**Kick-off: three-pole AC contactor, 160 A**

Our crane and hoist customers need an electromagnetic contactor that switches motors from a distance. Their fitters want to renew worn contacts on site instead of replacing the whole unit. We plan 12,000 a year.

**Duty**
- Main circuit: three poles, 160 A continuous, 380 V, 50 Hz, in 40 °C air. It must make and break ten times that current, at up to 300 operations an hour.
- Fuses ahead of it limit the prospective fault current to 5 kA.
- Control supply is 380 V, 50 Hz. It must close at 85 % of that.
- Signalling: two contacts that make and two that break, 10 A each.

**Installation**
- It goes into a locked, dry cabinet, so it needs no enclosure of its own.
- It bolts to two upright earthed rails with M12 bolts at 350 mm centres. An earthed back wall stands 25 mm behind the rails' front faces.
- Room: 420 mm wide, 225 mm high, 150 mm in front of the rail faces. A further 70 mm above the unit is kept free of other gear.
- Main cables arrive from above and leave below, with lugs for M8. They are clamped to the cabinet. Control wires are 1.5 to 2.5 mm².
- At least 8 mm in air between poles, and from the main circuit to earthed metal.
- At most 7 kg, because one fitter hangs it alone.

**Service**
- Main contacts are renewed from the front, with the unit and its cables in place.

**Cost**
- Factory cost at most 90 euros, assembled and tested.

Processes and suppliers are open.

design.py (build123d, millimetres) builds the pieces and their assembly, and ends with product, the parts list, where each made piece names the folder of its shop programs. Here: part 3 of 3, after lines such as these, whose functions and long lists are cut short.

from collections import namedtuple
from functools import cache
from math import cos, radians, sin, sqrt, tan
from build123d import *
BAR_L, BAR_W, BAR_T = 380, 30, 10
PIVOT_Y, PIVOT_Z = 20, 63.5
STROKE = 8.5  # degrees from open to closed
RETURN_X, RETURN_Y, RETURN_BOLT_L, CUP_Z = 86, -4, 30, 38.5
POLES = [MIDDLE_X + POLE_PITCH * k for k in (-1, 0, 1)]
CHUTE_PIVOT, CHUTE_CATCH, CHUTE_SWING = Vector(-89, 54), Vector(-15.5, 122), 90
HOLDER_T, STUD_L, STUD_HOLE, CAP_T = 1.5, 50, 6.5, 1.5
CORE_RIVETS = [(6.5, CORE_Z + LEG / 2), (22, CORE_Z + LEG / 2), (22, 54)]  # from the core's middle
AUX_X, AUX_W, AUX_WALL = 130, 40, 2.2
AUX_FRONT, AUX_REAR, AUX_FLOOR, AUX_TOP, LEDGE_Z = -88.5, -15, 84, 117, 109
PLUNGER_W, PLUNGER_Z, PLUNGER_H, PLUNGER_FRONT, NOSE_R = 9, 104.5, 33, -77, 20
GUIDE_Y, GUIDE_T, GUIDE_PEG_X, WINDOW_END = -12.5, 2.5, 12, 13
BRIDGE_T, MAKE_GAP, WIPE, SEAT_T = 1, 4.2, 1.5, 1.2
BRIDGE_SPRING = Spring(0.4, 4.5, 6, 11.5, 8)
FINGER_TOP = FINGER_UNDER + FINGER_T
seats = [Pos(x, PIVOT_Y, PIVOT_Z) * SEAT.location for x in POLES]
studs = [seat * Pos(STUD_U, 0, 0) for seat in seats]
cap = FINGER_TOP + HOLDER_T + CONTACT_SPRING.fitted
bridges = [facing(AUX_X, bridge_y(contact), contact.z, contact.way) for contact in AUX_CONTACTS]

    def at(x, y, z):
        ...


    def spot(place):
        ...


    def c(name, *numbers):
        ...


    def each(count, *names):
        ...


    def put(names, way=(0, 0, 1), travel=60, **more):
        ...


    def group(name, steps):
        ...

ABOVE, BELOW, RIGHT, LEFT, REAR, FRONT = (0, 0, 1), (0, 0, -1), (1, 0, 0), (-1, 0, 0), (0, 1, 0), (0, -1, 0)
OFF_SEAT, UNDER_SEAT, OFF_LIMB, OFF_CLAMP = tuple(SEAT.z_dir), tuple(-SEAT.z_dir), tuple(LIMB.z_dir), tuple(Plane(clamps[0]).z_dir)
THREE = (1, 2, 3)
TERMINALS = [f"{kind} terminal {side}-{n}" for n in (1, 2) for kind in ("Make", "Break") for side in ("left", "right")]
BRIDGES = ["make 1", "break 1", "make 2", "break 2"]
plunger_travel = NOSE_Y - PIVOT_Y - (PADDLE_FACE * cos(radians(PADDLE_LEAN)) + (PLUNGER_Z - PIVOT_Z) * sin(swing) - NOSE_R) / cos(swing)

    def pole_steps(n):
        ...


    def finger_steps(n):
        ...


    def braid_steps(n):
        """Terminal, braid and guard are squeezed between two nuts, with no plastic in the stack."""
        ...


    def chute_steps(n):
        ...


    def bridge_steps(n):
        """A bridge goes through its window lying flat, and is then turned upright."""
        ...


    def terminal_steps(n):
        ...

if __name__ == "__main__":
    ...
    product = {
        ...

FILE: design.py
        "joins": [
            ["Bush-1", "Right bracket-1", "press"], ["Bush-2", "Left bracket-1", "press"],
            *[[insert, "Shaft-1", "overmould"] for insert in ("Shaft core-1", *each(2, "Journal"))],
            *[[f"{a}-{n}", f"{b}-{n}", "solder"] for n in THREE  # silver-brazed by torch, then tinned as one
              for a, b in (("Upper terminal", "Blowout coil"), ("Blowout coil", "Carrier"), ("Spacer tube", "Carrier"))],
            *[[rivet, "Right bracket-1", "stake"] for rivet in each(2, "Plate rivet")],
            *[[rivet, "Armature-1", "stake"] for rivet in each(4, "Armature rivet")],  # they swell in the stack and are headed over the side plates
            *[[rivet, f"Core-{n // len(CORE_RIVETS) + 1}", "stake"] for n, rivet in enumerate(each(6, "Core rivet"))],
            *[[f"Shading ring-{n}", f"Core-{n}", "stake"] for n in (1, 2)],
            *[[insert, "Coil jacket-1", "overmould"] for insert in ("Bobbin-1", "Winding-1", *each(2, "Coil tag"))],  # the resin is cast round them
            *[[tag, "Winding-1", "solder"] for tag in each(2, "Coil tag")],
            *[[f"Fixed tip-{n}", terminal, "stake"] for n, terminal in enumerate(TERMINALS, 1)],
            *[[terminal, "Aux housing-1", "stake"] for terminal in TERMINALS],  # the tail is bent under the ledge, not peened
            *[[f"Bridge tip-{n + 1}", f"Bridge-{n // 2 + 1}", "stake"] for n in range(8)],
        ],
        "joints": [
            {"name": "close", "type": "hinge", "on": "frame", "moves": "shaft", "at": at(0, PIVOT_Y, PIVOT_Z), "axis": [1, 0, 0], "range": [0, STROKE]},
            # Fingers, plunger and bridges have their working ranges; by hand each goes on until its spring is solid
            *[{"name": f"wipe {n}", "type": "hinge", "on": "shaft", "moves": f"finger {n}", "at": spot(seat), "axis": [1, 0, 0], "range": [-3, 0]} for n, seat in enumerate(seats, 1)],
            # The wave washer presses the cheeks on the chute's bosses, so that an opened chute stays where it is left; with the nut slack it lifts out of their slots
            *[{"name": f"inspect {n}", "type": "hinge", "on": "frame", "moves": f"chute {n}", "at": at(x, CHUTE_PIVOT.X, CHUTE_PIVOT.Y), "axis": [1, 0, 0],
               "range": [0, CHUTE_SWING], "holds_by": [f"Chute clip-{n}", f"Catch screw-{n}"]} for n, x in enumerate(POLES, 1)],
            {"name": "signal", "type": "slide", "on": "frame", "moves": "plunger", "at": at(AUX_X, AUX_REAR, PLUNGER_Z), "axis": [0, -1, 0], "range": [0, plunger_travel]},
            *[{"name": f"{name} wipe", "type": "slide", "on": "plunger", "moves": name, "at": spot(bridge), "axis": [0, 1, 0], "range": [0, wipe]}
              for name, bridge, wipe in zip(BRIDGES, bridges, (plunger_travel - MAKE_GAP, WIPE) * 2)],
        ],
        "stops": [
            {"joint": "close", "at": 0, "between": ["Armature-1", "Back stop-1"]},
            {"joint": "close", "at": STROKE, "between": ["Armature-1", "Core-1"]},
            *[{"joint": f"wipe {n}", "at": 0, "between": [f"Rest screw-{n}", "Shaft-1"]} for n in THREE],
            *[{"joint": f"inspect {n}", "at": 0, "between": [f"Chute right-{n}", f"Core sleeve-{n}"]} for n in THREE],
            *[{"joint": f"inspect {n}", "at": CHUTE_SWING, "between": [f"Chute right-{n}", f"Carrier-{n}"]} for n in THREE],
            {"joint": "signal", "at": 0, "between": ["Plunger-1", "Spring guide-1"]},
        ],
        "followers": [
            *[{"joint": f"wipe {n}", "between": [f"Finger-{n}", f"Fixed contact-{n}"], "toward": 1} for n in THREE],
            {"joint": "signal", "between": ["Plunger-1", "Shaft-1"], "toward": -1},
            *[{"joint": f"{name} wipe", "between": [f"Bridge tip-{2 * n}", f"Fixed tip-{2 * n}"], "toward": -1 if n % 2 else 1} for n, name in enumerate(BRIDGES, 1)],
        ],
        "springs": [
            {"copy": "Return spring-1", "from": ["frame", at(RETURN_X, RETURN_Y, BAR_T)], "to": ["shaft", at(RETURN_X, RETURN_Y, CUP_Z)]},
            *[{"copy": f"Contact spring-{n}", "from": [f"finger {n}", spot(stud * Pos(0, 0, FINGER_TOP + HOLDER_T))], "to": ["shaft", spot(stud * Pos(0, 0, cap))]} for n, stud in enumerate(studs, 1)],
            {"copy": "Plunger spring-1", "from": ["frame", at(AUX_X, GUIDE_Y + GUIDE_T, PLUNGER_Z)], "to": ["plunger", at(AUX_X, WINDOW_END, PLUNGER_Z)]},
            *[{"copy": f"Bridge spring-{n}", "from": [name, spot(bridge * Pos(0, 0, BRIDGE_T + SEAT_T))],
               "to": ["plunger", spot(bridge * Pos(0, 0, BRIDGE_T + SEAT_T + BRIDGE_SPRING.fitted))]} for n, (name, bridge) in enumerate(zip(BRIDGES, bridges), 1)],
        ],
        "bends": [[f"Chute clip-{n}", f"Catch screw-{n}"] for n in THREE],
        "slings": [[f"Braid-{n}", "frame", f"finger {n}"] for n in THREE],  # woven copper that flexes, and is never taut
        "order": [
            put("Bar-1"), put("Pole base-1"), put(each(2, "Base washer")), put(each(2, "Base lock washer")), put(each(2, "Base bolt")), put("Seat lock washer-1"), put("Seat bolt-1"),
            *[put(copy) for copy in each(2, "Earth washer") + each(1, "Earth lock washer", "Earth bolt")], put(each(3, "Post nut")), put(each(3, "Lower terminal")),
            *[step for n in THREE for step in pole_steps(n)],
            put("Magnet channel-1"), put(each(2, "Channel lock washer")), put(each(2, "Channel screw")), put("Core pad-1", ABOVE, 130),
            group("core", [
                put("Core-1"), put("Core shim-1", REAR), put("Core-2", REAR), put("Core plate-1", LEFT), put("Core plate-2", RIGHT),
                put(each(6, "Core rivet"), RIGHT), put(each(2, "Shading ring"))]),
            put("@core", ABOVE, 130),
            put(each(2, "Core retainer"), ABOVE, 130), put(each(2, "Retainer washer")), put(each(2, "Retainer lock washer")), put(["Front retainer bolt-1", "Rear retainer bolt-1"]),
            group("coil", [put("Bobbin-1"), {"put": ["Winding-1"], "in_place": "wound"}, put(each(2, "Coil tag"), BELOW), put("Coil jacket-1"),  # cast on
                           put(c("Clamp plate", 9, 10)), put(c("Clamp screw", 9, 10))]),
            put("@coil", ABOVE, 110), put(each(2, "Coil lock washer")), put(each(2, "Coil screw")), put("Return spring-1"),
            group("armature", [put("Armature-1"), put("Side plate right-1", RIGHT), put("Side plate left-1", LEFT), put(each(4, "Armature rivet"), RIGHT)]),
            group("shaft", [
                put(["Shaft core-1", *each(2, "Journal")]), put("Shaft-1"),  # pressed round them in the mould
                put("Return washer-1"), put("Return lock washer-1"), put("Return bolt-1"), put("Spring cup-1", BELOW),
                *[step for n in THREE for step in finger_steps(n)],
                put("@armature"), put(each(2, "Armature lock washer")), put(each(2, "Armature bolt")), put(each(2, "Armature washer"), BELOW), put(each(2, "Armature nut"), BELOW)]),
            put("@shaft", ABOVE, 140),
            group("right bearing", [put("Right bracket-1"), put("Bush-1", RIGHT), put("Rating plate-1", RIGHT), put(each(2, "Plate rivet"), RIGHT)]), put("@right bearing", RIGHT, 90),
            group("left bearing", [put("Left bracket-1"), put("Bush-2", LEFT)]), put("@left bearing", LEFT),
            put(each(4, "Bracket lock washer"), ABOVE, 15), put(each(4, "Bracket bolt"), ABOVE, 15),
            put("Back stop-1"), put("Stop bolt-1", LEFT), put("Stop lock washer-1", RIGHT, 15), put("Stop nut-1", RIGHT, 15),
            *[step for n in THREE for step in braid_steps(n)],
            put(c("Terminal washer", 4, 5, 6)), put(c("Terminal bolt", 4, 5, 6)),
            put(c("Terminal washer", 10, 11, 12), BELOW), put(c("Terminal lock washer", 4, 5, 6), BELOW), put(c("Terminal nut", 4, 5, 6), BELOW),
            group("plunger", [put("Plunger-1"), *[step for n in range(1, 5) for step in bridge_steps(n)]]),
            group("aux", [
                put("Aux housing-1"), {"put": ["@plunger"], "path": [[0, 6, 0], [0, 0, 50]]},
                {"put": ["Spring guide-1"], "path": [[0, 5.5, 0], [50, 0, 0]]}, put("Plunger spring-1", RIGHT),
                *[step for n in range(1, 9) for step in terminal_steps(n)], put(each(8, "Clamp plate"), OFF_CLAMP), put(each(8, "Clamp screw"), OFF_CLAMP)]),
            put("Aux pad-1"), {"put": ["@aux"], "path": [[0, 0, 1], [0, -3, 0], [0, 0, 70]]}, put(each(2, "Aux screw")),
            put(each(2, "Aux lock washer"), BELOW, 10), put(each(2, "Aux nut"), BELOW, 10),
            *[step for n in THREE for step in chute_steps(n)],
        ],
        "show": [{"move": {"close": STROKE}, "seconds": 0.8}, {"move": {"close": 0}, "seconds": 0.8}, {"move": {"inspect 3": CHUTE_SWING}, "seconds": 1.2},
                 {"move": {"close": STROKE}, "seconds": 1}, {"move": {"close": 0}, "seconds": 1}, {"move": {"inspect 3": 0}, "seconds": 1.2}],
        "stands": False,
        "mounted": ["Bar-1"],
        "spec": {
            "volts": 380, "amps": 160, "hz": 50, "ka": 5, "watts_lost": 50, "ip": "IP00", "grams": 6150,  # amps of the main poles; the auxiliary contacts take 10
            "mates": [[bolt, "stud M8"] for bolt in each(6, "Terminal bolt")],
        },
    }
